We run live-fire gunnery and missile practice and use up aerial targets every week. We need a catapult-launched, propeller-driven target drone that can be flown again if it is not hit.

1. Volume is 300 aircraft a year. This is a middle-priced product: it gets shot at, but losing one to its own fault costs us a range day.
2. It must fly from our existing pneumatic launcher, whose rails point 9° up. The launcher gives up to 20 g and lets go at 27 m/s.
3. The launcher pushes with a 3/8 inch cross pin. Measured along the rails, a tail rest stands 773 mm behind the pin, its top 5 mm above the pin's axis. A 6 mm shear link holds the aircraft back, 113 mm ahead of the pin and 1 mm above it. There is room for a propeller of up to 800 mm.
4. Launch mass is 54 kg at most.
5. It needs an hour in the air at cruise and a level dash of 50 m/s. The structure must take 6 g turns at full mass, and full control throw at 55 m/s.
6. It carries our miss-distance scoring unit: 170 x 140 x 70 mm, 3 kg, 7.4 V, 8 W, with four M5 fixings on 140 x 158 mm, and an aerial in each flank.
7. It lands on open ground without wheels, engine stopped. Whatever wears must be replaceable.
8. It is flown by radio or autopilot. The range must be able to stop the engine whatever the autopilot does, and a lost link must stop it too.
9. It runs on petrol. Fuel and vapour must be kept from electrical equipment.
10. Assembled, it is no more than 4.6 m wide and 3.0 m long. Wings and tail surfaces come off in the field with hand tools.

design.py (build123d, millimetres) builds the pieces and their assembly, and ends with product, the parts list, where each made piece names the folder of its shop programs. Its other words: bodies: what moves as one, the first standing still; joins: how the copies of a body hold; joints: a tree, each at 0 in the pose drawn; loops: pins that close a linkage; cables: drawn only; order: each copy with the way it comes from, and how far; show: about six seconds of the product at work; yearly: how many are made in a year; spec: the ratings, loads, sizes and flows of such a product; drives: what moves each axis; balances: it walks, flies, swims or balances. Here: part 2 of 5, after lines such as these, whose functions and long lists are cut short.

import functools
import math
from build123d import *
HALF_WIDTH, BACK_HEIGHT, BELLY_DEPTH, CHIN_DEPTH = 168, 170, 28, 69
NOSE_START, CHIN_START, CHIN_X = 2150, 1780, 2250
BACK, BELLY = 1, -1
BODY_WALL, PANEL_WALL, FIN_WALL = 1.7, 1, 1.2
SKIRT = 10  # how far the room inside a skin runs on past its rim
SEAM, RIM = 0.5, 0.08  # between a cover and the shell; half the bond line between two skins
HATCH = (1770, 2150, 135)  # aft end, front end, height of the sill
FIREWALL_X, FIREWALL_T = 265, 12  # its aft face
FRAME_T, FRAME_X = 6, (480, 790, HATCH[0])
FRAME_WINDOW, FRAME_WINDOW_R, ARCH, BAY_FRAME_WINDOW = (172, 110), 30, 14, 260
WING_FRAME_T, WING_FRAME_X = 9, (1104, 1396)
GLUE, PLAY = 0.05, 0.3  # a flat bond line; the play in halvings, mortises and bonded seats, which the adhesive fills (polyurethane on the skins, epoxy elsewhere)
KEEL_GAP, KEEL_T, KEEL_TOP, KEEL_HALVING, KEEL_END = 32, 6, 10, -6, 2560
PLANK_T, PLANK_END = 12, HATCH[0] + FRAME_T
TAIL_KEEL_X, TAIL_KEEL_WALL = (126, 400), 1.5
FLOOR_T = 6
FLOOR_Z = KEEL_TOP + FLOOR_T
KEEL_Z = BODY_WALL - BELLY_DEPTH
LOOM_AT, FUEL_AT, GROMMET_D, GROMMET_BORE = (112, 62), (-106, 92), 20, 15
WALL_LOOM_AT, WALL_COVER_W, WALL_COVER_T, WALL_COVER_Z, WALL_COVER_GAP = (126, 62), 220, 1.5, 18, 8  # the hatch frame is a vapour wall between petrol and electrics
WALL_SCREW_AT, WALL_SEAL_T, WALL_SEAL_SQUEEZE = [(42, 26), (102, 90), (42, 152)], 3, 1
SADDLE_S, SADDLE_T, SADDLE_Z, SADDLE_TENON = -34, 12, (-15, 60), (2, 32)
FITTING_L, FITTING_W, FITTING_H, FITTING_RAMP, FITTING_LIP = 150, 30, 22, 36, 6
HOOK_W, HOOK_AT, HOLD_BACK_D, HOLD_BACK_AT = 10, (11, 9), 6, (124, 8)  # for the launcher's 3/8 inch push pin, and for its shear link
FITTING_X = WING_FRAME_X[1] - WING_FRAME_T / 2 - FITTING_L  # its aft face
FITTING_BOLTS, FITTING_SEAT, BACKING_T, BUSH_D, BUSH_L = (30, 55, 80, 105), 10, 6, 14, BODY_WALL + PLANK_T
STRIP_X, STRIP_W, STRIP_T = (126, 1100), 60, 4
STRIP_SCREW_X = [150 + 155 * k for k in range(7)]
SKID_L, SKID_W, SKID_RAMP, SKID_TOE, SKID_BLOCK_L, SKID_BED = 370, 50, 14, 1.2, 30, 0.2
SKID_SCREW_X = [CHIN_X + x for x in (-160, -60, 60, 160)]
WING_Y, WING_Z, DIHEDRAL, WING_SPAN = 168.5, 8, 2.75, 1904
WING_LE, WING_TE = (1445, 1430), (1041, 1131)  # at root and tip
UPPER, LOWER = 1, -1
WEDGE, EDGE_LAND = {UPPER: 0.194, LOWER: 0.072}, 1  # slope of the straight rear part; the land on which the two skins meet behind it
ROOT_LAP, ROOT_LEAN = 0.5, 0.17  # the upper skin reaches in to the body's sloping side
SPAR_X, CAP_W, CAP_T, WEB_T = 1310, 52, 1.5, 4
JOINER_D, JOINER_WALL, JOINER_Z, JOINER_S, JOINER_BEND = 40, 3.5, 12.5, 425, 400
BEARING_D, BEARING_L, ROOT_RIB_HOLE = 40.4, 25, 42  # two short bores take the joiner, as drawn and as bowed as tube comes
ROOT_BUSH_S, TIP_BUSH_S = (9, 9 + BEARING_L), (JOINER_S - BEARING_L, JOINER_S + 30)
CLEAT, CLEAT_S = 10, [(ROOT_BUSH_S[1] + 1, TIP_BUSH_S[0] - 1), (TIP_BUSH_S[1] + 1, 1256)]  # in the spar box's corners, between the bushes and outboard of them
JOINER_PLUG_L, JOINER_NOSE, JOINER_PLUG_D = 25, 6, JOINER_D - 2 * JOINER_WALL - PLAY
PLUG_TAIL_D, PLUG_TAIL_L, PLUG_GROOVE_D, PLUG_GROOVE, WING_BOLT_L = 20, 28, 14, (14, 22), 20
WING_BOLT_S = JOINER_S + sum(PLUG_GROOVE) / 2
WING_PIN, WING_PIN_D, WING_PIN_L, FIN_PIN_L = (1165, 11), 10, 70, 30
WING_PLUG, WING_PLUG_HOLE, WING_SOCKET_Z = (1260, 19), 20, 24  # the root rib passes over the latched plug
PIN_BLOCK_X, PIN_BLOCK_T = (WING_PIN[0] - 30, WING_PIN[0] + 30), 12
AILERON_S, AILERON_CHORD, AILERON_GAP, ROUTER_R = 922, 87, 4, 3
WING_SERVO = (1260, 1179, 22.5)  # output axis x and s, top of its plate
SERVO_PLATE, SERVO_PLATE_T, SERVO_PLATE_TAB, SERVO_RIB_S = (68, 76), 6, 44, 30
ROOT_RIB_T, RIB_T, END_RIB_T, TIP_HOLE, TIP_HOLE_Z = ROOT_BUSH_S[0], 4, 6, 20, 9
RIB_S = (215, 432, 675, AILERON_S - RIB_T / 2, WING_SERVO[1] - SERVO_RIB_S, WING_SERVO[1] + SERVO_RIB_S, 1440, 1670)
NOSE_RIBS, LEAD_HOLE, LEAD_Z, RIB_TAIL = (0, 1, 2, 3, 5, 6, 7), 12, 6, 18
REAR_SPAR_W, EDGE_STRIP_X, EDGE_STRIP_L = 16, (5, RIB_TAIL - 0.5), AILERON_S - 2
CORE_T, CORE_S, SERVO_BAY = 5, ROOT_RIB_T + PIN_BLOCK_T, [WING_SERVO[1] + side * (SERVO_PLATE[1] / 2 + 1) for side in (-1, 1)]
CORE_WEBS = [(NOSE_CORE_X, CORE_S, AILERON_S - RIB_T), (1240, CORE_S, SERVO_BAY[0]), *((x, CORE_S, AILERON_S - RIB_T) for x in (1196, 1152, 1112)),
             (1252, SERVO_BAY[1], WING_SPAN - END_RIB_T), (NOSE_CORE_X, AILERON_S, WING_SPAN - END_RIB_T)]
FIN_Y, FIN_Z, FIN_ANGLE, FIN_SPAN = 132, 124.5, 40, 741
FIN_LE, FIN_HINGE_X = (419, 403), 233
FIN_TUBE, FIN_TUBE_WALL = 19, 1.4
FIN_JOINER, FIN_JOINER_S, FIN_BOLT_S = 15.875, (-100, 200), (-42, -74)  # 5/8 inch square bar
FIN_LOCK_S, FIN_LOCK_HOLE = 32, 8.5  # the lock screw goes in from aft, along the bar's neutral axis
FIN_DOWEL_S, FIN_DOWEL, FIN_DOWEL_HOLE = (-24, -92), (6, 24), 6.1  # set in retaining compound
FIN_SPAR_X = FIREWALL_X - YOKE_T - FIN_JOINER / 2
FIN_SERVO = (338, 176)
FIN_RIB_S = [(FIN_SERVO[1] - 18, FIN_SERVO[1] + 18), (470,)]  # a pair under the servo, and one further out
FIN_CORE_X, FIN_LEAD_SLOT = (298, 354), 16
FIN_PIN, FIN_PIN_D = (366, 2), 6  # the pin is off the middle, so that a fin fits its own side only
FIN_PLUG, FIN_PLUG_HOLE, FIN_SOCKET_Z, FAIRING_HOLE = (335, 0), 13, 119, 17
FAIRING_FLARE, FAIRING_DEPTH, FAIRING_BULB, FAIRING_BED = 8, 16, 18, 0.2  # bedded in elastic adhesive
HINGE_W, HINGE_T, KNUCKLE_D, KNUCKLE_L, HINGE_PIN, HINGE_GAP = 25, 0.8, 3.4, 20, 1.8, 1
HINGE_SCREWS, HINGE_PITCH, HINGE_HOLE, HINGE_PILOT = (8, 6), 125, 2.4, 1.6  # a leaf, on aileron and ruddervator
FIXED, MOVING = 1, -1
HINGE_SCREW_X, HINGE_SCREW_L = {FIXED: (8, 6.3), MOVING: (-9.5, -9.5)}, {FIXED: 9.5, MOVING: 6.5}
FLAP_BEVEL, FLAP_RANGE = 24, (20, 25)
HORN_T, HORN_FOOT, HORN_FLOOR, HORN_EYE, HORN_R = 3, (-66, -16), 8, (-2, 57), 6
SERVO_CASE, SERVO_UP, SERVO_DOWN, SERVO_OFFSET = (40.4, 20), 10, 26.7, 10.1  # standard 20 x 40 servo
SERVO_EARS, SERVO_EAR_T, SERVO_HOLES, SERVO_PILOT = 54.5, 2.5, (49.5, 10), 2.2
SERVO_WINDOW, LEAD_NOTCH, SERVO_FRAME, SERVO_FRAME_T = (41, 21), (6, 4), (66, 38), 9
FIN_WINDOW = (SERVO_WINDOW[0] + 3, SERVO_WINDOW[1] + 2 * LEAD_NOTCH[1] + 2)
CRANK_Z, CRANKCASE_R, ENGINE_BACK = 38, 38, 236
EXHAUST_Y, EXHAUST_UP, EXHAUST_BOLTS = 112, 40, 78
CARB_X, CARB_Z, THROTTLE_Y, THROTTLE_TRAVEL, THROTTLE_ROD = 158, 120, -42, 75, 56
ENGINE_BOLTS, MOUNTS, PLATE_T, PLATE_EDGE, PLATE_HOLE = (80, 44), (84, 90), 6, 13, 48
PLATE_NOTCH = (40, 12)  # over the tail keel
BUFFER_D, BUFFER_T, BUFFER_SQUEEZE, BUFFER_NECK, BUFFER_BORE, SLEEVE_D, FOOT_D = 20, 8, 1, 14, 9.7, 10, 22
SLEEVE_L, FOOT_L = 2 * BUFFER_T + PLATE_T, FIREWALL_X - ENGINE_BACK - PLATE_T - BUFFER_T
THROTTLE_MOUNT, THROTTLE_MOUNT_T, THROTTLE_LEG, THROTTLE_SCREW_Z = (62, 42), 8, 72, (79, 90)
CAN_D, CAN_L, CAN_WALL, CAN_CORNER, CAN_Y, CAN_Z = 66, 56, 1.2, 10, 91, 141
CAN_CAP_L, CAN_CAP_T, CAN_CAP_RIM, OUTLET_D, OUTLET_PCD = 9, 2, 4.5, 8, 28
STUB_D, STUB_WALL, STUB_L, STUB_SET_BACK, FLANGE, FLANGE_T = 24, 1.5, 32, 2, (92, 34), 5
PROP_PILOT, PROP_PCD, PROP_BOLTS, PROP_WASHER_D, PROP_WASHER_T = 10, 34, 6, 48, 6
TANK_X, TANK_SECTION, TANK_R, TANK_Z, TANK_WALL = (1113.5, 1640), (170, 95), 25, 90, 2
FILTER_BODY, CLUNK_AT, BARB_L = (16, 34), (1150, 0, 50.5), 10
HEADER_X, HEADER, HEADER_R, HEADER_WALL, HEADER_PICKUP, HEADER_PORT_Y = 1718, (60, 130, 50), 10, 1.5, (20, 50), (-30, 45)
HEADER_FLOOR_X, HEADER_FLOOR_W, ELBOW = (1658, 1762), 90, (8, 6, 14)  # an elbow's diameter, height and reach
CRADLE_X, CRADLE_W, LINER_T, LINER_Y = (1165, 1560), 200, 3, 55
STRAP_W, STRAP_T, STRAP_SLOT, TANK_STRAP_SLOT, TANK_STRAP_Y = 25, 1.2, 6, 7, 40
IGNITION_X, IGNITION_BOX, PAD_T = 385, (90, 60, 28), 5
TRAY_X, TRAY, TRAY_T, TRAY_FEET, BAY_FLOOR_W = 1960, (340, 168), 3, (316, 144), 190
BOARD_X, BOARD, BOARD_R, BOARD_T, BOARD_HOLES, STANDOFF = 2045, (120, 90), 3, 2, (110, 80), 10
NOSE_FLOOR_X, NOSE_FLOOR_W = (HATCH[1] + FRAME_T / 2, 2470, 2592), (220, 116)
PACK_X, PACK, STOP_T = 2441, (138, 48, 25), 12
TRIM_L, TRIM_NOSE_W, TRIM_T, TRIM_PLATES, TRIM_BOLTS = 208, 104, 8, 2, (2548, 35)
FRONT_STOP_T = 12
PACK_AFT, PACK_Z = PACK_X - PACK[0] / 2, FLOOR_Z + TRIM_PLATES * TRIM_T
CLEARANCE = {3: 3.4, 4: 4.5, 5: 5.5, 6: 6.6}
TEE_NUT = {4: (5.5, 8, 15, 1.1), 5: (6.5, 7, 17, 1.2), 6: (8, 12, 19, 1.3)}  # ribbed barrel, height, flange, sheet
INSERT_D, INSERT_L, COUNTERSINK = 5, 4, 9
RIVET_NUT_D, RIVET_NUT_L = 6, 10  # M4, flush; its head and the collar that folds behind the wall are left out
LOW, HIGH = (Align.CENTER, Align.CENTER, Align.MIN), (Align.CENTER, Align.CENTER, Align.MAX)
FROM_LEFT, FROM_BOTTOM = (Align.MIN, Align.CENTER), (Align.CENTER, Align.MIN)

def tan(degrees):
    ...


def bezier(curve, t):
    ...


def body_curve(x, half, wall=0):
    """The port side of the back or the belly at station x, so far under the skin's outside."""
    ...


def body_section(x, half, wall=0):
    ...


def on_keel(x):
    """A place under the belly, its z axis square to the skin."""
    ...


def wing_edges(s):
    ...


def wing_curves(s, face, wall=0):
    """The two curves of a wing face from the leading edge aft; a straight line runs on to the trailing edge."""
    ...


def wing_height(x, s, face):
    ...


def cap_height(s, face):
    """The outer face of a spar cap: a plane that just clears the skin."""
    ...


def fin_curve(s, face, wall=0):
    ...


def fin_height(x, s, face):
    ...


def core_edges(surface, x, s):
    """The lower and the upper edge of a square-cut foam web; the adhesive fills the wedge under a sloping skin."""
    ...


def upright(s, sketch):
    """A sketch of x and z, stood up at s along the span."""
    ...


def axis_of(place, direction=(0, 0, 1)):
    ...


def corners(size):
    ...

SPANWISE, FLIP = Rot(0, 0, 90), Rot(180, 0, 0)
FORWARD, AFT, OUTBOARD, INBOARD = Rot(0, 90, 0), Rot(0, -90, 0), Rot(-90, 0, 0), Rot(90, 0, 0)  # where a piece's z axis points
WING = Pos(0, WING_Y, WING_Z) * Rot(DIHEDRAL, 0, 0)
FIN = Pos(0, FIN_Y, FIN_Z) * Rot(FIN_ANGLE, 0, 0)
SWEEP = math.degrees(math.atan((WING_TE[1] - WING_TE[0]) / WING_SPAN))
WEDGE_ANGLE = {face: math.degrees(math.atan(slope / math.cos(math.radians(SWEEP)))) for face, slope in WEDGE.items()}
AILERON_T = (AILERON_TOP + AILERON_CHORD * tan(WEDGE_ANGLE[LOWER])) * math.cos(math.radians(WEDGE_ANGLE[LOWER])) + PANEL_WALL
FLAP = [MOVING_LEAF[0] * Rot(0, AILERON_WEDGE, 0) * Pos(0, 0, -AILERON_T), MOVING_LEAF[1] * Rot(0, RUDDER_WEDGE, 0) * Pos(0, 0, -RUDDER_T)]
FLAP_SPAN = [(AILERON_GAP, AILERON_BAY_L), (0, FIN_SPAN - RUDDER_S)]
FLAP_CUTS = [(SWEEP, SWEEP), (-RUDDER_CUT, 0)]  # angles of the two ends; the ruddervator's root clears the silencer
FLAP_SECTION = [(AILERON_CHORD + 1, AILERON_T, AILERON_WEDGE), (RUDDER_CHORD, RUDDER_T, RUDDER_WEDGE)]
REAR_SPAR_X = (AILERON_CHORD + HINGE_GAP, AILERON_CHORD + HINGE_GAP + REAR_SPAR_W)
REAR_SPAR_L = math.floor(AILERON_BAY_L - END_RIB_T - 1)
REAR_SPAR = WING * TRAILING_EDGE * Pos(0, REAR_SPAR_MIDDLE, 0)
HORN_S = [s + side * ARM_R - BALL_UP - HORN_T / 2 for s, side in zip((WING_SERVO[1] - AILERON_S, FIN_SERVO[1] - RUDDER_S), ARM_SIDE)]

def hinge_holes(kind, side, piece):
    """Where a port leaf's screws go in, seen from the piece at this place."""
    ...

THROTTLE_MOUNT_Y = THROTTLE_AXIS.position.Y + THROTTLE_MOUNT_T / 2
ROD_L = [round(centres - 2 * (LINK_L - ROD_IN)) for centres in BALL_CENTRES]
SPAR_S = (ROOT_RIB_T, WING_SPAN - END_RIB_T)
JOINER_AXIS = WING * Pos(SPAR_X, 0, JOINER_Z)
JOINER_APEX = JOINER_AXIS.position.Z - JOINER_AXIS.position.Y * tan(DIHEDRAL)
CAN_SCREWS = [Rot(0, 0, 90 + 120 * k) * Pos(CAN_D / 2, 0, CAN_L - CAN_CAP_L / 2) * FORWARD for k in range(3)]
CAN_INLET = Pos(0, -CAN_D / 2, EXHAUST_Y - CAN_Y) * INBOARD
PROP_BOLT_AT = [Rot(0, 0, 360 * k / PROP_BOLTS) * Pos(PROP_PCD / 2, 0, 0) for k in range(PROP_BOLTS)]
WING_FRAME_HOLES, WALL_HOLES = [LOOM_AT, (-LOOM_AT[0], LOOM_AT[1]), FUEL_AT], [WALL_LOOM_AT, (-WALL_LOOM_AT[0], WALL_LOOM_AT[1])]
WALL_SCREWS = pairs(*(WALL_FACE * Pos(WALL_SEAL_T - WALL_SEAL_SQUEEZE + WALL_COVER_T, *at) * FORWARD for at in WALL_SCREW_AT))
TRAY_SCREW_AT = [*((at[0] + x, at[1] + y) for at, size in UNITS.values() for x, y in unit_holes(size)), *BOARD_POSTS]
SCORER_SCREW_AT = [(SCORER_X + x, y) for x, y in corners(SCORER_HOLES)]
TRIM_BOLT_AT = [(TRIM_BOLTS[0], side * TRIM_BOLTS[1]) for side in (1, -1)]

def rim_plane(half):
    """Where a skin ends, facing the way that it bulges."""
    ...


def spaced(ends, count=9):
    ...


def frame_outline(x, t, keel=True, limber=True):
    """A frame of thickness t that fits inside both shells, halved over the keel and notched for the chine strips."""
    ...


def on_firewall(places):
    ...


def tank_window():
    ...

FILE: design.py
def make_hatch_frame():
    """With its cover, it shuts the tank bay off from the electrics. Its halvings are filled with adhesive, and its grommets with fuel-proof sealant."""
    with BuildPart() as frame:
        with BuildSketch(Plane.YZ):
            add(frame_outline(HATCH[0], FRAME_T, limber=False))
            add(tank_window(), mode=Mode.SUBTRACT)
            for spots, d in ((WALL_HOLES, GROMMET_D), (on_firewall(WALL_SCREWS), TEE_NUT[4][0])):
                with Locations(*spots):
                    Circle(d / 2, mode=Mode.SUBTRACT)
        extrude(amount=FRAME_T / 2, both=True)
    return frame.part


def wall_cover_outline():
    with BuildSketch() as outline:
        add(body_section(HATCH[0], BACK, WALL_COVER_GAP))
        with Locations((0, WALL_COVER_Z)):
            Rectangle(WALL_COVER_W, BACK_HEIGHT, align=FROM_BOTTOM, mode=Mode.INTERSECT)
        fillet(outline.vertices().group_by(Axis.Y)[0], FRAME_WINDOW_R / 2)
        with Locations(*on_firewall(WALL_SCREWS)):
            Circle(CLEARANCE[4] / 2, mode=Mode.SUBTRACT)
    return outline.sketch


def make_tank_bay_cover():
    """Laid flat and turned, it comes out through the hatch once the tray is out."""
    with BuildPart() as cover:
        with BuildSketch(Plane.YZ):
            add(wall_cover_outline())
        extrude(amount=WALL_COVER_T, dir=(1, 0, 0))
    return cover.part


def make_tank_bay_seal():
    """Closed-cell polyethylene foam, at its free thickness."""
    with BuildPart() as seal:
        with BuildSketch(Plane.YZ):
            add(wall_cover_outline())
            add(tank_window(), mode=Mode.SUBTRACT)
        extrude(amount=WALL_SEAL_T, dir=(1, 0, 0))
    return seal.part


def arch_window():
    with BuildSketch() as window:
        add(body_section(NOSE_START, BACK, ARCH))
        with Locations((0, FLOOR_Z)):
            Rectangle(BAY_FRAME_WINDOW, BACK_HEIGHT, align=FROM_BOTTOM, mode=Mode.INTERSECT)
        fillet(window.vertices().group_by(Axis.Y)[0], FRAME_WINDOW_R / 2)
    return window.sketch


def make_bay_frame():
    with BuildPart() as frame:
        with BuildSketch(Plane.YZ):
            add(frame_outline(HATCH[1], FRAME_T))
            add(arch_window(), mode=Mode.SUBTRACT)
        extrude(amount=FRAME_T / 2, both=True)
    return frame.part


def wing_frame_outline(x):
    with BuildSketch() as outline:
        add(frame_outline(x, WING_FRAME_T, limber=x != WING_FRAME_X[0]))
        mortise = (WING * Pos(0, SADDLE_S, sum(SADDLE_TENON) / 2)).position
        with Locations(*(Pos(side * mortise.Y, mortise.Z) * Rot(0, 0, side * DIHEDRAL) for side in (1, -1))):
            Rectangle(SADDLE_T + PLAY, SADDLE_TENON[1] - SADDLE_TENON[0] + PLAY, mode=Mode.SUBTRACT)
        with Locations(LOOM_AT, FUEL_AT):
            Circle(GROMMET_D / 2, mode=Mode.SUBTRACT)
    return outline.sketch


def make_aft_wing_frame():
    """It also stops the tank at launch, anchors its straps, and keeps a leak and its vapour out of the tail: slots and grommets are stopped with sealant."""
    with BuildPart() as frame:
        with BuildSketch(Plane.YZ):
            add(wing_frame_outline(WING_FRAME_X[0]))
            with Locations((0, TANK_Z)), GridLocations(2 * TANK_STRAP_Y, TANK_SECTION[1] + TANK_STRAP_SLOT, 2, 2):
                Rectangle(STRAP_W + 2, TANK_STRAP_SLOT, mode=Mode.SUBTRACT)
        extrude(amount=WING_FRAME_T / 2, both=True)
    return frame.part


def make_front_wing_frame():
    """Open at the top for the tank."""
    with BuildPart() as frame:
        with BuildSketch(Plane.YZ):
            add(wing_frame_outline(WING_FRAME_X[1]))
            with Locations(WING_FRAME_HOLES[1]):
                Circle(GROMMET_D / 2, mode=Mode.SUBTRACT)
            with Locations((0, TANK_Z - TANK_SECTION[1] / 2 - LINER_T)):
                RectangleRounded(TANK_SECTION[0] + 2 * LINER_T, BACK_HEIGHT, TANK_R, align=FROM_BOTTOM, mode=Mode.SUBTRACT)
            with Locations((0, HATCH[2])):
                Rectangle(2 * HALF_WIDTH, BACK_HEIGHT, align=FROM_BOTTOM, mode=Mode.SUBTRACT)
        extrude(amount=WING_FRAME_T / 2, both=True)
    return frame.part


def make_tank_cradle():
    """A closed hoop that the tank slides through."""
    with BuildPart() as cradle:
        with BuildSketch(Plane.YZ):
            add(frame_outline(CRADLE_X[0], WING_FRAME_T))
            Rectangle(CRADLE_W, 2 * BACK_HEIGHT, mode=Mode.INTERSECT)
            add(tank_window(), mode=Mode.SUBTRACT)
        extrude(amount=WING_FRAME_T / 2, both=True)
    return cradle.part


def make_joiner_saddle():
    """Hangs the body on the joiner, and takes the wing's locating pin and its servo lead."""
    middle, length = sum(WING_FRAME_X) / 2, WING_FRAME_X[1] - WING_FRAME_X[0]
    with BuildPart() as saddle:
        with BuildSketch(Plane.XZ):
            for (low, high), more in ((SADDLE_Z, -WING_FRAME_T), (SADDLE_TENON, WING_FRAME_T)):
                with Locations((middle, low)):
                    Rectangle(length + more, high - low, align=FROM_BOTTOM)
            for at, d in (((SPAR_X, JOINER_Z), JOINER_D + PLAY), ((WING_PLUG[0], JOINER_Z), LEAD_HOLE)):
                with Locations(at):
                    Circle(d / 2, mode=Mode.SUBTRACT)
            with Locations(WING_PIN):
                SlotCenterToCenter(1, WING_PIN_D + PLAY, mode=Mode.SUBTRACT)  # the pin sets the incidence only
        extrude(amount=SADDLE_T / 2, both=True)
    return saddle.part


def make_wing_joiner():
    end = (JOINER_AXIS * Pos(0, JOINER_S, 0)).position
    with BuildPart() as joiner:
        with BuildLine() as path:
            FilletPolyline(end, (SPAR_X, 0, JOINER_APEX), (end.X, -end.Y, end.Z), radius=JOINER_BEND)
        with BuildSketch(Plane(end, (1, 0, 0), axis_of(WING, (0, -1, 0)))):
            Circle(JOINER_D / 2)
            Circle(JOINER_D / 2 - JOINER_WALL, mode=Mode.SUBTRACT)
        sweep(path=path.line)
    return joiner.part


def make_joiner_plug():
    """Closes the joiner's end and leads the wing on. The wing bolt finds its groove at any angle, and within 1 mm along the span."""
    with BuildPart() as plug:
        Cylinder(JOINER_D / 2, JOINER_NOSE, align=LOW)
        chamfer(plug.edges().sort_by(Axis.Z)[-1], JOINER_NOSE - 1)
        Cylinder(JOINER_PLUG_D / 2, JOINER_PLUG_L, align=HIGH)
        chamfer(plug.edges().sort_by(Axis.Z)[0], 1)
        Cylinder(PLUG_TAIL_D / 2, PLUG_TAIL_L, align=LOW)
        chamfer(plug.edges().sort_by(Axis.Z)[-1], 2)
        with BuildSketch(Plane.XY.offset(PLUG_GROOVE[0])):
            Circle(PLUG_TAIL_D / 2)
            Circle(PLUG_GROOVE_D / 2, mode=Mode.SUBTRACT)
        extrude(amount=PLUG_GROOVE[1] - PLUG_GROOVE[0], mode=Mode.SUBTRACT)
    return plug.part


def make_keel_web():
    aft = FIREWALL_X + FIREWALL_T
    chin = [(x, body_curve(x, BELLY, BODY_WALL)[3][1]) for x in range(CHIN_START, KEEL_END + 1, 30)]
    with BuildPart() as web:
        with BuildSketch(Plane.XZ):
            with BuildLine():
                Spline(chin)
                Polyline(chin[-1], (KEEL_END, KEEL_TOP), (aft, KEEL_TOP), (aft, KEEL_Z), chin[0])
            make_face()
            for stations, t in (((*FRAME_X, HATCH[1]), FRAME_T), ((*WING_FRAME_X, *CRADLE_X), WING_FRAME_T)):
                with Locations(*((x, KEEL_HALVING) for x in stations)):
                    Rectangle(t + PLAY, BELLY_DEPTH, align=FROM_BOTTOM, mode=Mode.SUBTRACT)
            with Locations((SPAR_X, JOINER_APEX + 1)):
                Circle(JOINER_D / 2 + 1, mode=Mode.SUBTRACT)
            with Locations((PACK_X, KEEL_TOP)):
                Rectangle(STRAP_W + 2, STRAP_SLOT, mode=Mode.SUBTRACT)
        extrude(amount=KEEL_T / 2, both=True)
    return web.part


def make_keel_plank():
    aft = TAIL_KEEL_X[1]
    with BuildPart() as plank:
        with BuildSketch():
            with Locations((aft, 0)):
                Rectangle(PLANK_END - aft, KEEL_GAP, align=FROM_LEFT)
            with Locations(*((x, 0) for x in STRIP_SCREW_X[2:])):
                Circle(TEE_NUT[4][0] / 2, mode=Mode.SUBTRACT)
            with Locations(*((FITTING_X + x, 0) for x in FITTING_BOLTS)):
                Circle((BUSH_D + PLAY) / 2, mode=Mode.SUBTRACT)
        extrude(amount=PLANK_T)
    return plank.part


def make_tail_keel():
    """Carries the belly's lip under the engine, where the tail touches down."""
    with BuildPart() as tube:
        with BuildSketch(Plane.YZ.offset(TAIL_KEEL_X[0])):
            Rectangle(KEEL_GAP, PLANK_T)
            Rectangle(KEEL_GAP - 2 * TAIL_KEEL_WALL, PLANK_T - 2 * TAIL_KEEL_WALL, mode=Mode.SUBTRACT)
        extrude(amount=TAIL_KEEL_X[1] - TAIL_KEEL_X[0])
        with Locations(*((x, 0, 0) for x in STRIP_SCREW_X[:2])):
            Cylinder(RIVET_NUT_D / 2, PLANK_T, mode=Mode.SUBTRACT)
    return tube.part


def make_skid_block():
    with BuildPart() as block:
        with BuildSketch():
            Rectangle(SKID_BLOCK_L, KEEL_GAP)
            Circle(TEE_NUT[4][0] / 2, mode=Mode.SUBTRACT)
        extrude(amount=PLANK_T)
    return block.part


def make_tail_floor():
    aft, front = FIREWALL_X + FIREWALL_T + 20, FRAME_X[0] - FRAME_T / 2 - 10
    with BuildPart() as floor:
        with BuildSketch():
            with Locations((aft, 0)):
                RectangleRounded(front - aft, IGNITION_BOX[1] + 20, 8, align=FROM_LEFT)
            with Locations(*((IGNITION_X + side * (IGNITION_BOX[0] / 2 + 2), 0) for side in (1, -1))):
                Rectangle(STRAP_SLOT, STRAP_W + 2, mode=Mode.SUBTRACT)
        extrude(amount=FLOOR_T)
    return floor.part


def make_header_floor():
    aft, front = HEADER_FLOOR_X
    with BuildPart() as floor:
        with BuildSketch():
            with Locations((aft, 0)):
                RectangleRounded(front - aft, HEADER_FLOOR_W, 8, align=FROM_LEFT)
            with Locations((HEADER_X + HEADER[0] / 2 + 2, 0), (HEADER_X - HEADER[0] / 2 - FILTER_BODY[0] - 2, 0)):
                Rectangle(STRAP_SLOT, STRAP_W + 2, mode=Mode.SUBTRACT)
        extrude(amount=FLOOR_T)
    return floor.part


def make_bay_floor():
    """Short enough to drop in past the tank bay's seal."""
    with BuildPart() as floor:
        with BuildSketch():
            RectangleRounded(HATCH[1] - HATCH[0] - FRAME_T - 2 * WALL_SEAL_T - 2, BAY_FLOOR_W, 8)
            with GridLocations(*TRAY_FEET, 2, 2):
                Circle(CLEARANCE[4] / 2, mode=Mode.SUBTRACT)
            with GridLocations(96, 100, 3, 2):
                SlotOverall(76, 44, mode=Mode.SUBTRACT)
        extrude(amount=FLOOR_T)
    return floor.part


def make_nose_floor():
    (aft, shoulder, front), (wide, narrow) = NOSE_FLOOR_X, NOSE_FLOOR_W
    with BuildPart() as floor:
        with BuildSketch():
            Polygon((aft, -wide / 2), (shoulder, -wide / 2), (front, -narrow / 2), (front, narrow / 2), (shoulder, wide / 2), (aft, wide / 2), align=None)
            for places, d in ((SCORER_SCREW_AT, TEE_NUT[5][0]), (TRIM_BOLT_AT, CLEARANCE[6])):
                with Locations(*places):
                    Circle(d / 2, mode=Mode.SUBTRACT)
            with Locations(*((PACK_X, side * (1.5 * PACK[1] + 2)) for side in (1, -1))):
                Rectangle(STRAP_W + 2, STRAP_SLOT, mode=Mode.SUBTRACT)
            with Locations(*((PACK_AFT - STOP_T / 2, side * PACK[1]) for side in (1, -1))):
                Rectangle(STOP_T + PLAY, 30 + PLAY, mode=Mode.SUBTRACT)
        extrude(amount=FLOOR_T)
    return floor.part


def make_battery_stop():
    with BuildPart() as stop:
        with BuildSketch(Plane.YZ):
            Rectangle(3 * PACK[1], PACK_Z - FLOOR_Z + PACK[2] / 2, align=FROM_BOTTOM)
            with GridLocations(2 * PACK[1], 0, 2, 1):
                Rectangle(30, 2 * FLOOR_T)
        extrude(amount=STOP_T / 2, both=True)
    return stop.part


def trim_outline():
    half, shoulder, front = 1.5 * PACK[1], PACK_AFT + PACK[0], PACK_AFT + TRIM_L
    with BuildSketch() as outline:
        Polygon((PACK_AFT, -half), (shoulder, -half), (front, -TRIM_NOSE_W / 2), (front, TRIM_NOSE_W / 2), (shoulder, half), (PACK_AFT, half), align=None)
        fillet(outline.vertices(), 6)
        with Locations(*TRIM_BOLT_AT):
            Circle(CLEARANCE[6] / 2, mode=Mode.SUBTRACT)
    return outline.sketch


def make_trim_plate():
    """Nose weight that sets the centre of gravity against the tail engine."""
    with BuildPart() as plate:
        extrude(trim_outline(), amount=TRIM_T)
    return plate.part


def make_front_battery_stop():
    """Holds the packs back in a landing, and is a part of the nose weight."""
    with BuildPart() as stop:
        with BuildSketch() as outline:
            add(trim_outline())
            with Locations((PACK_AFT + PACK[0] + 1, 0)):
                Rectangle(TRIM_L, 4 * PACK[1], align=FROM_LEFT, mode=Mode.INTERSECT)
            fillet(outline.vertices().group_by(Axis.X)[0], 3)
        extrude(amount=FRONT_STOP_T)
    return stop.part


def servo_window():
    """With a notch at each side for the lead."""
    with BuildSketch() as window:
        Rectangle(*SERVO_WINDOW)
        with Locations((SERVO_OFFSET, 0)):
            SlotOverall(SERVO_WINDOW[1] + 2 * LEAD_NOTCH[1], LEAD_NOTCH[0], rotation=90)
    return window.sketch


THROTTLE_WINDOW_X = CARB_X + THROTTLE_ROD + SERVO_OFFSET
THROTTLE_LEG_W = THROTTLE_WINDOW_X + THROTTLE_MOUNT[0] / 2 - ENGINE_BACK - PLATE_T
THROTTLE_LEG_TAPS = [Pos(ENGINE_BACK + PLATE_T, 0, z) * AFT for z in THROTTLE_SCREW_Z]


def make_throttle_servo_mount():
    """Its leg is screwed to the front of the engine plate."""
    with BuildPart() as mount:
        with BuildSketch(Plane.XZ):
            with Locations((ENGINE_BACK + PLATE_T, THROTTLE_LEG)):
                Rectangle(THROTTLE_LEG_W, CARB_Z - THROTTLE_LEG, align=Align.MIN)
            with Locations((THROTTLE_WINDOW_X, CARB_Z)):
                RectangleRounded(*THROTTLE_MOUNT, 4)
                add(servo_window(), rotation=180, mode=Mode.SUBTRACT)
                with GridLocations(*SERVO_HOLES, 2, 2):
                    Circle(1.5, mode=Mode.SUBTRACT)  # M3
        extrude(amount=THROTTLE_MOUNT_T / 2, both=True)
        with Locations(*THROTTLE_LEG_TAPS):
            Hole(2, THROTTLE_LEG_W + 1)  # M4
    return mount.part


def make_equipment_tray():
    with BuildPart() as tray:
        with BuildSketch():
            RectangleRounded(*TRAY, 10)
            with GridLocations(*TRAY_FEET, 2, 2):
                Circle(CLEARANCE[4] / 2, mode=Mode.SUBTRACT)
            with Locations(*((x - TRAY_X, y) for x, y in TRAY_SCREW_AT)):
                Circle(CLEARANCE[3] / 2, mode=Mode.SUBTRACT)
            with Locations((BOARD_X - TRAY_X, 0)):
                RectangleRounded(BOARD[0] - 36, BOARD[1] - 30, 10, mode=Mode.SUBTRACT)  # air to the board
        extrude(amount=TRAY_T)
    return tray.part


def make_power_board():
    with BuildPart() as board:
        with BuildSketch():
            RectangleRounded(*BOARD, BOARD_R)
            with GridLocations(*BOARD_HOLES, 2, 2):
                Circle(1.6, mode=Mode.SUBTRACT)
        extrude(amount=BOARD_T)
    return board.part


def make_ignition_pad():
    with BuildPart() as pad:
        with BuildSketch():
            RectangleRounded(*IGNITION_BOX[:2], 4)
        extrude(amount=PAD_T)
    return pad.part


def make_tank_pad():
    with BuildPart() as pad:
        with BuildSketch():
            RectangleRounded(TANK_SECTION[1] - 20, TANK_R + 5, 4)
        extrude(amount=PAD_T)
    return pad.part


def make_launch_fitting():
    """A shoe under the keel, ramped for landing. The launcher's pin pushes in its hook and holds it down, while the carriage
    bears the wear strip under the first frame; a shear link through the toe holds the engine's thrust until the shot."""
    with BuildPart() as shoe:
        with BuildSketch(Plane.XZ):
            Polygon((0, 0), (FITTING_L, 0), (FITTING_L, FITTING_LIP), (FITTING_L - FITTING_RAMP, FITTING_H), (0, FITTING_H), align=None)
            SlotCenterPoint((0, HOOK_AT[1]), HOOK_AT, HOOK_W, mode=Mode.SUBTRACT)
            with Locations(HOLD_BACK_AT):
                Circle(HOLD_BACK_D / 2, mode=Mode.SUBTRACT)
        extrude(amount=FITTING_W / 2, both=True)
        with Locations(*((x, 0, FITTING_H) for x in FITTING_BOLTS)):
            CounterBoreHole(CLEARANCE[6] / 2, 5.5, FITTING_H - FITTING_SEAT)
    return shoe.part


def make_launch_bush():
    """Spreads a bolt's shear into the keel plank, and keeps its clamping force off the skin."""
    with BuildPart() as bush:
        with BuildSketch():
            Circle(BUSH_D / 2)
            Circle(CLEARANCE[6] / 2, mode=Mode.SUBTRACT)
        extrude(amount=BUSH_L)
    return bush.part


def make_launch_backing_plate():
    """Its front end bears on the wing frame."""
    with BuildPart() as plate:
        with BuildSketch():
            RectangleRounded(FITTING_L, FITTING_W, 3, align=FROM_LEFT)
            with Locations(*((x, 0) for x in FITTING_BOLTS)):
                Circle(3, mode=Mode.SUBTRACT)  # M6
        extrude(amount=BACKING_T)
    return plate.part


def make_wear_strip():
    with BuildPart() as strip:
        with BuildSketch():
            with Locations((STRIP_X[0], 0)):
                RectangleRounded(STRIP_X[1] - STRIP_X[0], STRIP_W, 15, align=FROM_LEFT)
        extrude(amount=STRIP_T)
        with Locations(*((x, 0, STRIP_T) for x in STRIP_SCREW_X)):
            CounterSinkHole(CLEARANCE[4] / 2, COUNTERSINK / 2, counter_sink_angle=90)
    return strip.part


def make_chin_skid():
    """The body lands on it and on the wear strip's aft end; it lies under both keel webs."""
    def point(x, below):
        p = (on_keel(x) * Pos(0, 0, below)).position
        return p.X, p.Z
    ends = CHIN_X - SKID_L / 2, CHIN_X + SKID_L / 2
    seat, sole = [point(x, GLUE) for x in spaced(ends, 17)], [point(x, STRIP_T) for x in spaced((ends[0] + SKID_RAMP, ends[1] - SKID_RAMP), 17)]
    with BuildPart() as skid:
        with BuildSketch(Plane.XZ):
            with BuildLine():
                Spline(seat)
                Spline(sole)
                for k in (0, -1):
                    Polyline(seat[k], point(ends[k], SKID_TOE), sole[k])
            make_face()
        extrude(amount=SKID_W / 2, both=True)
        with Locations(*(on_keel(x) * Pos(0, 0, STRIP_T) for x in SKID_SCREW_X)):
            CounterSinkHole(CLEARANCE[4] / 2, COUNTERSINK / 2, 2 * STRIP_T, counter_sink_angle=90)
    return skid.part


# ---------------------------------------------------------------- Wing

def starboard(port):
    with BuildPart() as piece:
        add(mirror(port, about=Plane.XZ, mode=Mode.PRIVATE))
    return piece.part


def wing_skin_section(s, face):
    inner, outer, te = wing_curves(s, face), wing_curves(s, face, PANEL_WALL), wing_edges(s)[1]
    with BuildSketch() as section:
        with BuildLine():
            for curve in inner + outer:
                Bezier(*curve)
            Line(inner[0][0], outer[0][0])
            Polyline(outer[1][3], (te - EDGE_LAND, face * (PANEL_WALL * math.hypot(1, WEDGE[face]) - EDGE_LAND * WEDGE[face])), (te - EDGE_LAND, 0), (te, 0), inner[1][3])
        make_face()
    return section.sketch

def wing_section(s):
    """All that lies inside the two skins."""
    faces = [wing_curves(s, face) for face in (UPPER, LOWER)]
    with BuildSketch() as section:
        with BuildLine():
            for curve in faces[0] + faces[1]:
                Bezier(*curve)
            Polyline(faces[0][1][3], (wing_edges(s)[1], 0), faces[1][1][3])
        make_face()
    return section.sketch


def hinge_gap_x(s, ahead=0):
    """The station of the aileron bay's front edge."""
    return wing_edges(s)[1] + (AILERON_CHORD + HINGE_GAP + ahead) / math.cos(math.radians(SWEEP))


def aileron_bay():
    aft, past = WING_TE[0] - 20, WING_SPAN + 20
    with BuildSketch() as bay:
        Polygon((aft, AILERON_S), (hinge_gap_x(AILERON_S), AILERON_S), (hinge_gap_x(past), past), (aft, past), align=None)
        fillet(bay.vertices().group_by(Axis.Y)[0].sort_by(Axis.X)[-1], ROUTER_R)
    return bay.sketch


def root_trim():
    """What is cut off the upper skin's root, so that it follows the body."""
    curves = [[(x, -ROOT_LAP - ROOT_LEAN * z) for x, z in curve] for curve in wing_curves(0, UPPER)]
    aft, front = WING_TE[0] - 20, WING_LE[0] + 20
    with BuildSketch() as trim:
        with BuildLine():
            Spline([(front, 1), *(bezier(curves[0], t) for t in (0.3, 0.6, 1)), *(bezier(curves[1], t) for t in (0.5, 1)), (WING_TE[0] + 70, -3.3), (aft, -0.4)])
            Polyline((aft, -0.4), (aft, -40), (front, -40), (front, 1))
        make_face()
    return trim.sketch


def wing_servo_window():
    with BuildSketch() as window:
        with Locations((WING_SERVO[0] - SERVO_OFFSET, WING_SERVO[1])):
            RectangleRounded(SERVO_FRAME[0] + 1, SERVO_FRAME[1] + 1, ROUTER_R + 1)
    return window.sketch


@functools.cache
def make_left_upper_wing_skin():
    with BuildPart() as skin:
        loft([upright(s, wing_skin_section(s, UPPER)) for s in (-SKIRT, WING_SPAN)], ruled=True)
        with Locations(*hinge_holes(0, FIXED, WING)):
            Hole(HINGE_HOLE / 2, 2 * PANEL_WALL)
        split(bisect_by=rim_plane(UPPER))
        for cut in (root_trim(), aileron_bay(), wing_servo_window()):
            extrude(cut, amount=60, both=True, mode=Mode.SUBTRACT)
        with Locations((SPAR_X, WING_BOLT_S, 60)):
            Hole(CLEARANCE[6] / 2)
    return skin.part


@functools.cache
def make_left_lower_wing_skin():
    with BuildPart() as skin:
        loft([upright(s, wing_skin_section(s, LOWER)) for s in (0, WING_SPAN)], ruled=True)
        split(bisect_by=rim_plane(LOWER))
        extrude(aileron_bay(), amount=60, both=True, mode=Mode.SUBTRACT)
    return skin.part


def make_right_upper_wing_skin():
    return starboard(make_left_upper_wing_skin())


def make_right_lower_wing_skin():
    return starboard(make_left_lower_wing_skin())


def rib_outline(s, t, aft, front=WING_LE[0] + 1):
    """A rib at s between two stations; it fits at its outer, smaller face."""
    with BuildSketch() as outline:
        add(wing_section(s + t / 2))
        with Locations((aft, 0)):
            Rectangle(front - aft, 200, align=FROM_LEFT, mode=Mode.INTERSECT)
    return outline.sketch


def halved(outline, surface, s, stations):
    """A rib's outline, slotted from above for the foam webs that cross it."""
    with BuildSketch() as slotted:
        add(outline)
        for x in stations:
            with Locations((x, sum(core_edges(surface, x, s)) / 2)):
                Rectangle(CORE_T + PLAY, CAP_W, align=FROM_BOTTOM, mode=Mode.SUBTRACT)
    return slotted.sketch


def core_web(surface, x, inner, outer, ribs):
    """Slotted from below for the ribs."""
    crossed = [s for s in ribs if inner < s < outer]
    edges = [(s, *core_edges(surface, x, s)) for s in (inner, *crossed, outer)]
    with BuildPart() as web:
        with BuildSketch(Plane.XZ):
            Polygon(*((s, low) for s, low, _ in edges), *((s, high) for s, _, high in edges[::-1]), align=None)
            with Locations(*((s, (low + high) / 2 - CAP_W) for s, low, high in edges[1:-1])):
                Rectangle(RIB_T + PLAY, CAP_W, align=FROM_BOTTOM, mode=Mode.SUBTRACT)
        extrude(amount=CORE_T / 2, both=True)
    return web.part


def make_root_rib():
    with BuildPart() as rib:
        with BuildSketch(Plane.XZ):
            add(rib_outline(ROOT_RIB_T / 2, ROOT_RIB_T, WING_TE[0] + RIB_TAIL))
            for at, d in (((SPAR_X, JOINER_Z), ROOT_RIB_HOLE), (WING_PIN, WING_PIN_D + PLAY), (WING_PLUG, WING_PLUG_HOLE)):
                with Locations(at):
                    Circle(d / 2, mode=Mode.SUBTRACT)
        extrude(amount=ROOT_RIB_T / 2, both=True)
    return rib.part


def make_wing_pin_block():
    """Doubles the root rib round the locating pin."""
    with BuildPart() as block:
        with BuildSketch(Plane.XZ):
            add(rib_outline(ROOT_RIB_T + PIN_BLOCK_T / 2, PIN_BLOCK_T, *PIN_BLOCK_X))
            with Locations(WING_PIN):
                Circle((WING_PIN_D + PLAY) / 2, mode=Mode.SUBTRACT)
        extrude(amount=PIN_BLOCK_T / 2, both=True)
    return block.part


def webs_at(s):
    return [x for x, inner, outer in CORE_WEBS if inner < s < outer]


def make_wing_rib(k):
    """Butts on the back of the spar, whose webs run through uncut."""
    s = RIB_S[k]
    aft = hinge_gap_x(s + RIB_T / 2, REAR_SPAR_W) if s > AILERON_S else wing_edges(s)[1] + RIB_TAIL
    with BuildPart() as rib:
        with BuildSketch(Plane.XZ):
            add(halved(rib_outline(s, RIB_T, aft, SPAR_X - CAP_W / 2), wing_height, s, webs_at(s)))
            if s < WING_SERVO[1]:
                with Locations((WING_PLUG[0], LEAD_Z)):
                    Circle(LEAD_HOLE / 2, mode=Mode.SUBTRACT)
            if abs(s - WING_SERVO[1]) == SERVO_RIB_S:
                with Locations((WING_SERVO[0] - SERVO_OFFSET + SERVO_PLATE[0] / 2 - SERVO_PLATE_TAB - PLAY / 2, WING_SERVO[2] - SERVO_PLATE_T)):
                    Rectangle(SERVO_PLATE[0], CAP_W, align=Align.MIN, mode=Mode.SUBTRACT)
        extrude(amount=RIB_T / 2, both=True)
    return rib.part


def make_nose_rib(k):
    s = RIB_S[k]
    with BuildPart() as rib:
        with BuildSketch(Plane.XZ):
            add(halved(rib_outline(s, RIB_T, SPAR_X + CAP_W / 2), wing_height, s, webs_at(s)))
        extrude(amount=RIB_T / 2, both=True)
    return rib.part


def make_wing_core_web(k):
    return core_web(wing_height, *CORE_WEBS[k], RIB_S)


def make_tip_rib():
    with BuildPart() as rib:
        with BuildSketch(Plane.XZ):
            add(rib_outline(WING_SPAN - END_RIB_T / 2, END_RIB_T, hinge_gap_x(WING_SPAN)))
            with Locations((SPAR_X, TIP_HOLE_Z)):
                Circle(TIP_HOLE / 2, mode=Mode.SUBTRACT)
        extrude(amount=END_RIB_T / 2, both=True)
    return rib.part


def make_spar_web():
    """Routed, so that the edges that are bonded to the caps are clean wood."""
    edge = lambda s, face: (s, cap_height(s, face) - face * CAP_T)
    with BuildPart() as web:
        with BuildSketch(Plane.XZ):
            Polygon(edge(SPAR_S[0], LOWER), edge(SPAR_S[1], LOWER), edge(SPAR_S[1], UPPER), edge(SPAR_S[0], UPPER), align=None)
        extrude(amount=WEB_T / 2, both=True)
    return web.part


def cleat_section():
    """Its square corner is at the origin, and its slanted face above it."""
    half = CLEAT / math.sqrt(2)
    return [(0, 0), (half, half), (-half, half)]


def spar_cleat(k):
    """Widens the bond between a web and a cap, so that the shear at 6 g is 1.2 MPa."""
    with BuildPart() as cleat:
        with BuildSketch(Plane.YZ):
            Polygon(*cleat_section(), align=None)
        extrude(amount=CLEAT_S[k][1] - CLEAT_S[k][0])
    return cleat.part


def make_inner_spar_cleat():
    return spar_cleat(0)


def make_outer_spar_cleat():
    return spar_cleat(1)


def make_lower_spar_cap():
    with BuildPart() as cap:
        with BuildSketch():
            Rectangle(SPAR_S[1] - SPAR_S[0], CAP_W, align=FROM_LEFT)
        extrude(amount=CAP_T / 2, both=True)
    return cap.part


def make_upper_spar_cap():
    with BuildPart() as cap:
        add(make_lower_spar_cap())
        with Locations((WING_BOLT_S - SPAR_S[0], 0, CAP_T)):
            Hole(CLEARANCE[6] / 2)
    return cap.part


def bush_section(ends):
    """The bar that fills the spar box there: width, height, and how far its middle lies above the joiner's."""
    low, high = (cap_height(ends[1], face) - face * CAP_T for face in (LOWER, UPPER))
    return CAP_W - 2 * WEB_T, math.floor(high - low), round((low + high) / 2 - JOINER_Z, 2)


def joiner_bush(ends, depth):
    """Bonded to both webs and both caps over its whole faces; x runs out along the joiner."""
    width, high, above = bush_section(ends)
    with BuildPart() as bush:
        with BuildSketch(Plane.YZ):
            with Locations((0, above)):
                Rectangle(width, high)
        extrude(amount=ends[1] - ends[0])
        with Locations(AFT):
            CounterSinkHole(BEARING_D / 2, BEARING_D / 2 + 1, depth, counter_sink_angle=90)
    return bush.part


def make_root_bush():
    return joiner_bush(ROOT_BUSH_S, BEARING_L)


TIP_BUSH_DEPTH, TIP_BUSH_HOLE = BEARING_L + JOINER_NOSE + 2, PLUG_TAIL_D + 1
TIP_BUSH_TAP = Pos(WING_BOLT_S - TIP_BUSH_S[0], 0, bush_section(TIP_BUSH_S)[2] + bush_section(TIP_BUSH_S)[1] / 2)


def make_tip_bush():
    with BuildPart() as bush:
        add(joiner_bush(TIP_BUSH_S, TIP_BUSH_DEPTH))
        with Locations(AFT):
            Hole(TIP_BUSH_HOLE / 2)
        with Locations(TIP_BUSH_TAP):
            Hole(3, TIP_BUSH_TAP.position.Z)  # M6
    return bush.part


def wedge_section(ends):
    """What lies between the wing's skins, so far ahead of the trailing edge."""
    return [(x, face * x * tan(WEDGE_ANGLE[face])) for face in (LOWER, UPPER) for x in ends[::-face]]


def pilot_depth(side):
    return HINGE_SCREW_L[side] - HINGE_T + 1


def make_rear_spar():
    with BuildPart() as spar:
        with BuildSketch(Plane.XZ):
            Polygon(*wedge_section(REAR_SPAR_X), align=None)
        extrude(amount=REAR_SPAR_L / 2, both=True)
        with Locations(*hinge_holes(0, FIXED, REAR_SPAR)):
            Hole(HINGE_PILOT / 2, pilot_depth(FIXED))
    return spar.part


def make_trailing_edge_strip():
    with BuildPart() as strip:
        with BuildSketch(Plane.XZ):
            Polygon(*wedge_section(EDGE_STRIP_X), align=None)
        extrude(amount=EDGE_STRIP_L / 2, both=True)
    return strip.part


def make_servo_plate():
    """Lies between two ribs, with a tab in the notch of each."""
    with BuildPart() as plate:
        with BuildSketch():
            RectangleRounded(SERVO_PLATE[0], 2 * SERVO_RIB_S - RIB_T - PLAY, 2)
            with Locations(((SERVO_PLATE[0] - SERVO_PLATE_TAB) / 2, 0)):
                RectangleRounded(SERVO_PLATE_TAB, SERVO_PLATE[1], 2)
            add(servo_window(), mode=Mode.SUBTRACT)
        extrude(amount=-SERVO_PLATE_T)
    return plate.part


def make_servo_frame():
    with BuildPart() as frame:
        with BuildSketch():
            RectangleRounded(*SERVO_FRAME, ROUTER_R + 1)
            add(servo_window(), mode=Mode.SUBTRACT)
            with GridLocations(*SERVO_HOLES, 2, 2):
                Circle(SERVO_PILOT / 2, mode=Mode.SUBTRACT)
        extrude(amount=-SERVO_FRAME_T)
    return frame.part


# ---------------------------------------------------------------- Control surfaces

def flap_section(kind):
    chord, t, wedge = FLAP_SECTION[kind]
    return [(-chord, 0), (-HINGE_GAP - t * tan(FLAP_BEVEL), 0), (-HINGE_GAP, t - HINGE_GAP * tan(wedge)), (-chord, t - chord * tan(wedge))]


def flap(kind):
    """A wedge, bevelled under its hinge and slotted for the horn."""
    (inner, outer), (inner_cut, outer_cut), chord = FLAP_SPAN[kind], FLAP_CUTS[kind], FLAP_SECTION[kind][0]
    with BuildPart() as wedge:
        with BuildSketch(Plane.XZ):
            Polygon(*flap_section(kind), align=None)
        extrude(amount=outer + chord, both=True)
        with BuildSketch():
            Polygon((0, inner), (0, outer), (-2 * chord, outer - 2 * chord * tan(outer_cut)), (-2 * chord, inner - 2 * chord * tan(inner_cut)), align=None)
        extrude(amount=chord, both=True, mode=Mode.INTERSECT)
        with BuildSketch(Plane.XY.offset(HORN_FLOOR)):
            with Locations((sum(HORN_FOOT) / 2, HORN_S[kind])):
                SlotCenterToCenter(HORN_FOOT[1] - HORN_FOOT[0], HORN_T + PLAY)
        extrude(amount=chord, mode=Mode.SUBTRACT)
        with Locations(*hinge_holes(kind, MOVING, FLAP[kind])):
            Hole(HINGE_PILOT / 2, pilot_depth(MOVING))
    return wedge.part


def make_left_aileron():
    return flap(0)


def make_right_aileron():
    return starboard(flap(0))


def make_left_ruddervator():
    return flap(1)


def make_right_ruddervator():
    return starboard(flap(1))


def make_control_horn():
    (aft, front), (x, z) = HORN_FOOT, HORN_EYE
    with BuildPart() as horn:
        with BuildSketch(Plane.XZ):
            with BuildLine():
                Polyline((x - 0.6 * HORN_R, z + 0.8 * HORN_R), (aft, HORN_FLOOR + 3), (aft, HORN_FLOOR), (front, HORN_FLOOR), (front, AILERON_T), (x + 0.8 * HORN_R, z - 0.6 * HORN_R))
                ThreePointArc((x + 0.8 * HORN_R, z - 0.6 * HORN_R), (x + HORN_R, z), (x - 0.6 * HORN_R, z + 0.8 * HORN_R))
            make_face()
            with Locations(HORN_EYE):
                Circle(1.55, mode=Mode.SUBTRACT)  # a close hole for the M3 ball screw
        extrude(amount=HORN_T / 2, both=True)
    return horn.part


def pushrod(length):
    """M3 at both ends."""
    with BuildPart() as rod:
        with BuildSketch(Plane.YZ):
            Circle(1.5)
        extrude(amount=length)
    return rod.part


def make_aileron_pushrod():
    return pushrod(ROD_L[0])


def make_ruddervator_pushrod():
    return pushrod(ROD_L[2])


def make_throttle_pushrod():
    return pushrod(ROD_L[4])


# ---------------------------------------------------------------- Fin

FIN_AFT = FIN_HINGE_X + HINGE_GAP
FIN_STRIP_W = round(FIN_SPAR_X - FIN_TUBE / 2 - FIN_AFT, 1)
FIN_STRIP = FIN * Pos(FIN_AFT + FIN_STRIP_W / 2, 0, 0) * SPANWISE


def fin_skin_section(s, face):
    inner, outer = fin_curve(s, face), fin_curve(s, face, FIN_WALL)
    with BuildSketch() as section:
        with BuildLine():
            Bezier(*inner)
            Polyline(inner[3], (FIN_AFT, inner[3][1]), (FIN_AFT, outer[3][1]), outer[3])
            Bezier(*outer[::-1])
            Line(outer[0], inner[0])
        make_face()
    return section.sketch


def fin_section(s, aft, wall=0):
    upper, lower = fin_curve(s, UPPER, wall), fin_curve(s, LOWER, wall)
    with BuildSketch() as section:
        with BuildLine():
            Bezier(*upper)
            Polyline(upper[3], (aft, upper[3][1]), (aft, lower[3][1]), lower[3])
            Bezier(*lower[::-1])
        make_face()
    return section.sketch


def fin_servo_window():
    with BuildSketch() as window:
        with Locations((FIN_SERVO[0] - SERVO_OFFSET, FIN_SERVO[1])):
            RectangleRounded(*FIN_WINDOW, ROUTER_R + 1)
    return window.sketch


def make_left_inner_fin_skin():
    with BuildPart() as skin:
        loft([upright(s, fin_skin_section(s, UPPER)) for s in (RIM, FIN_SPAN)], ruled=True)
        split(bisect_by=rim_plane(UPPER))
        extrude(fin_servo_window(), amount=FIN_TUBE, both=True, mode=Mode.SUBTRACT)
        with Locations(*hinge_holes(1, FIXED, FIN)):
            Hole(HINGE_HOLE / 2, 2 * FIN_WALL)
    return skin.part


def make_left_outer_fin_skin():
    with BuildPart() as skin:
        loft([upright(s, fin_skin_section(s, LOWER)) for s in (RIM, FIN_SPAN)], ruled=True)
        split(bisect_by=rim_plane(LOWER))
    return skin.part


def make_right_inner_fin_skin():
    return starboard(make_left_inner_fin_skin())


def make_right_outer_fin_skin():
    return starboard(make_left_outer_fin_skin())


def make_fin_root_rib():
    with BuildPart() as rib:
        with BuildSketch(Plane.XZ):
            add(fin_section(END_RIB_T, FIN_SPAR_X + FIN_TUBE / 2))
            for at, d in ((FIN_PIN, FIN_PIN_D + PLAY), (FIN_PLUG, FIN_PLUG_HOLE)):
                with Locations(at):
                    Circle(d / 2, mode=Mode.SUBTRACT)
        extrude(amount=END_RIB_T / 2, both=True)
    return rib.part


def make_fin_rib(k):
    s = FIN_RIB_S[k][-1]
    with BuildPart() as rib:
        with BuildSketch(Plane.XZ):
            add(halved(fin_section(s + RIB_T / 2, FIN_SPAR_X + FIN_TUBE / 2), fin_height, s, FIN_CORE_X))
            if k == 0:
                with Locations(FIN_PLUG):
                    SlotOverall(FIN_LEAD_SLOT, FIN_TUBE / 2, mode=Mode.SUBTRACT)
        extrude(amount=RIB_T / 2, both=True)
    return rib.part


def make_fin_core_web(k):
    return core_web(fin_height, FIN_CORE_X[k], END_RIB_T, FIN_SPAN - END_RIB_T, FIN_RIB_S[0] + FIN_RIB_S[1])


def make_fin_tip_rib():
    with BuildPart() as rib:
        with BuildSketch(Plane.XZ):
            add(fin_section(FIN_SPAN, FIN_SPAR_X + FIN_TUBE / 2))
        extrude(amount=END_RIB_T / 2, both=True)
    return rib.part


FIN_LOCK = Pos(FIN_LOCK_S, 0, 0) * OUTBOARD  # in spar, hinge strip and joiner; it runs right through, so that each serves either side


def make_fin_spar():
    with BuildPart() as tube:
        with BuildSketch(Plane.YZ):
            Rectangle(FIN_TUBE, FIN_TUBE)
            Rectangle(FIN_TUBE - 2 * FIN_TUBE_WALL, FIN_TUBE - 2 * FIN_TUBE_WALL, mode=Mode.SUBTRACT)
        extrude(amount=FIN_SPAN)
        with Locations(FIN_LOCK):
            Cylinder(CLEARANCE[4] / 2, FIN_TUBE, mode=Mode.SUBTRACT)
    return tube.part


def make_fin_hinge_strip():
    with BuildPart() as strip:
        with BuildSketch(Plane.YZ):
            Rectangle(FIN_STRIP_W, FIN_TUBE)
        extrude(amount=FIN_SPAN)
        with Locations(*hinge_holes(1, FIXED, FIN_STRIP)):
            Hole(HINGE_PILOT / 2, pilot_depth(FIXED))
        with Locations(FIN_LOCK):
            Cylinder(FIN_LOCK_HOLE / 2, FIN_STRIP_W, mode=Mode.SUBTRACT)
    return strip.part


def make_fin_joiner():
    with BuildPart() as bar:
        with BuildSketch(Plane.YZ.offset(FIN_JOINER_S[0])):
            Rectangle(FIN_JOINER, FIN_JOINER)
        extrude(amount=FIN_JOINER_S[1] - FIN_JOINER_S[0])
        for stations, d in ((FIN_BOLT_S, CLEARANCE[6]), (FIN_DOWEL_S, FIN_DOWEL_HOLE)):
            with Locations(*(Pos(s, 0, 0) * OUTBOARD for s in stations)):
                Cylinder(d / 2, FIN_JOINER, mode=Mode.SUBTRACT)
        with Locations(FIN_LOCK):
            Cylinder(2, FIN_JOINER, mode=Mode.SUBTRACT)  # M4
    return bar.part


@functools.cache
def make_left_fin_fairing():
    """The fin's seat on the curved back, with a bulb round its leading edge."""
    with BuildPart() as fairing:
        loft([upright(0, fin_section(0, FIN_AFT, FIN_WALL + 1)), upright(-FAIRING_DEPTH, fin_section(0, FIN_AFT - 2, FIN_WALL + FAIRING_FLARE))], ruled=True)
        with Locations(Pos(FIN_LE[0] - 8, -7, 0) * INBOARD):
            Sphere(FAIRING_BULB)
        extrude(upright(0, fin_section(0, FIN_AFT - 4, FIN_WALL + 0.4)), amount=FAIRING_BULB, dir=(0, 1, 0), mode=Mode.SUBTRACT)
        extrude(FIN.inverse() * Plane.YZ.location * body_section(FIN_AFT, BACK, -FAIRING_BED), amount=2 * FIN_LE[0], dir=(1, 0, 0), mode=Mode.SUBTRACT)
        with BuildSketch(Plane.XZ):
            with Locations((FIN_SPAR_X, 0)):
                Rectangle(FIN_JOINER + 0.6, FIN_JOINER + 0.6)
            for at, d in ((FIN_PIN, FIN_PIN_D + PLAY), (FIN_PLUG, FAIRING_HOLE)):
                with Locations(at):
                    Circle(d / 2)
        extrude(amount=FAIRING_DEPTH, both=True, mode=Mode.SUBTRACT)
    return fairing.part


def make_right_fin_fairing():
    return starboard(make_left_fin_fairing())


# ---------------------------------------------------------------- Engine mount and silencers

def make_engine_plate():
    with BuildPart() as plate:
        with BuildSketch(Plane.YZ):
            RectangleRounded(MOUNTS[0] + 2 * PLATE_EDGE, MOUNTS[1] + 2 * PLATE_EDGE, PLATE_EDGE)
            with Locations((0, -MOUNTS[1] / 2 - PLATE_EDGE)):
                RectangleRounded(PLATE_NOTCH[0], 2 * PLATE_NOTCH[1], 4, mode=Mode.SUBTRACT)
            for spots, d in (([(0, 0)], PLATE_HOLE), (corners(MOUNTS), BUFFER_NECK), (corners(ENGINE_BOLTS), CLEARANCE[6]),
                             ([(THROTTLE_MOUNT_Y, z - CRANK_Z) for z in THROTTLE_SCREW_Z], CLEARANCE[4])):
                with Locations(*spots):
                    Circle(d / 2, mode=Mode.SUBTRACT)
        extrude(amount=PLATE_T)
    return plate.part


def make_engine_stand_off():
    """Its sleeve sets the rubbers' squeeze. Foot and washer are wider than the plate's hole, so the engine stays on if the rubber fails."""
    with BuildPart() as post:
        Cylinder(FOOT_D / 2, FOOT_L, align=LOW)
        chamfer(post.edges().sort_by(Axis.Z)[0], 0.5)
        Cylinder(SLEEVE_D / 2, FOOT_L + SLEEVE_L, align=LOW)
        chamfer(post.edges().sort_by(Axis.Z)[-1], 0.5)
        Hole(CLEARANCE[6] / 2)
    return post.part


def make_silencer_can():
    with BuildPart() as can:
        Cylinder(CAN_D / 2, CAN_L, align=LOW)
        fillet(can.edges().sort_by(Axis.Z)[0], CAN_CORNER)
        offset(amount=-CAN_WALL, openings=can.faces().sort_by(Axis.Z)[-1])
        with Locations(CAN_INLET):
            Cylinder((STUB_D + PLAY) / 2, STUB_D / 2, mode=Mode.SUBTRACT)
        with Locations(*CAN_SCREWS):
            Cylinder(CLEARANCE[3] / 2, 4 * CAN_WALL, mode=Mode.SUBTRACT)
    return can.part


CAN_CAP_D = CAN_D - 2 * CAN_WALL - 0.5  # with play for the spun bore
CAN_OUTLETS = [(0, 0), *(tuple((Rot(0, 0, 60 * k) * Pos(OUTLET_PCD / 2, 0)).position)[:2] for k in range(6))]


def make_silencer_cap():
    """Closes the can's mouth; the gas leaves through its seven holes."""
    with BuildPart() as cap:
        with Locations((0, 0, CAN_L)):
            Cylinder(CAN_CAP_D / 2, CAN_CAP_L, align=HIGH)
        chamfer(cap.edges().filter_by(GeomType.CIRCLE), 0.5)
        with Locations((0, 0, CAN_L - CAN_CAP_T)):
            Cylinder(CAN_CAP_D / 2 - CAN_CAP_RIM, CAN_CAP_L, align=HIGH, mode=Mode.SUBTRACT)
        with Locations(*((x, y, CAN_L) for x, y in CAN_OUTLETS)):
            Hole(OUTLET_D / 2)
        with Locations(*CAN_SCREWS):
            Cylinder(1.5, 4 * CAN_CAP_RIM, mode=Mode.SUBTRACT)  # M3
    return cap.part


def make_silencer_stub():
    with BuildPart() as stub:
        with BuildSketch():
            Circle(STUB_D / 2)
            Circle(STUB_D / 2 - STUB_WALL, mode=Mode.SUBTRACT)
        extrude(amount=STUB_L)
    return stub.part


def make_silencer_flange():
    with BuildPart() as flange:
        with BuildSketch():
            RectangleRounded(*FLANGE, 8)
            Circle((STUB_D + PLAY) / 2, mode=Mode.SUBTRACT)
            with GridLocations(EXHAUST_BOLTS, 0, 2, 1):
                Circle(CLEARANCE[5] / 2, mode=Mode.SUBTRACT)
        extrude(amount=FLANGE_T)
    return flange.part


def make_propeller_washer():
    with BuildPart() as washer:
        Cylinder(PROP_WASHER_D / 2, PROP_WASHER_T, align=LOW)
        chamfer(washer.edges().sort_by(Axis.Z)[-1], 1)
        with Locations((0, 0, PROP_WASHER_T)):
            Hole(PROP_PILOT / 2 + 0.1)
            with Locations(*PROP_BOLT_AT):
                Hole(CLEARANCE[5] / 2)
    return washer.part
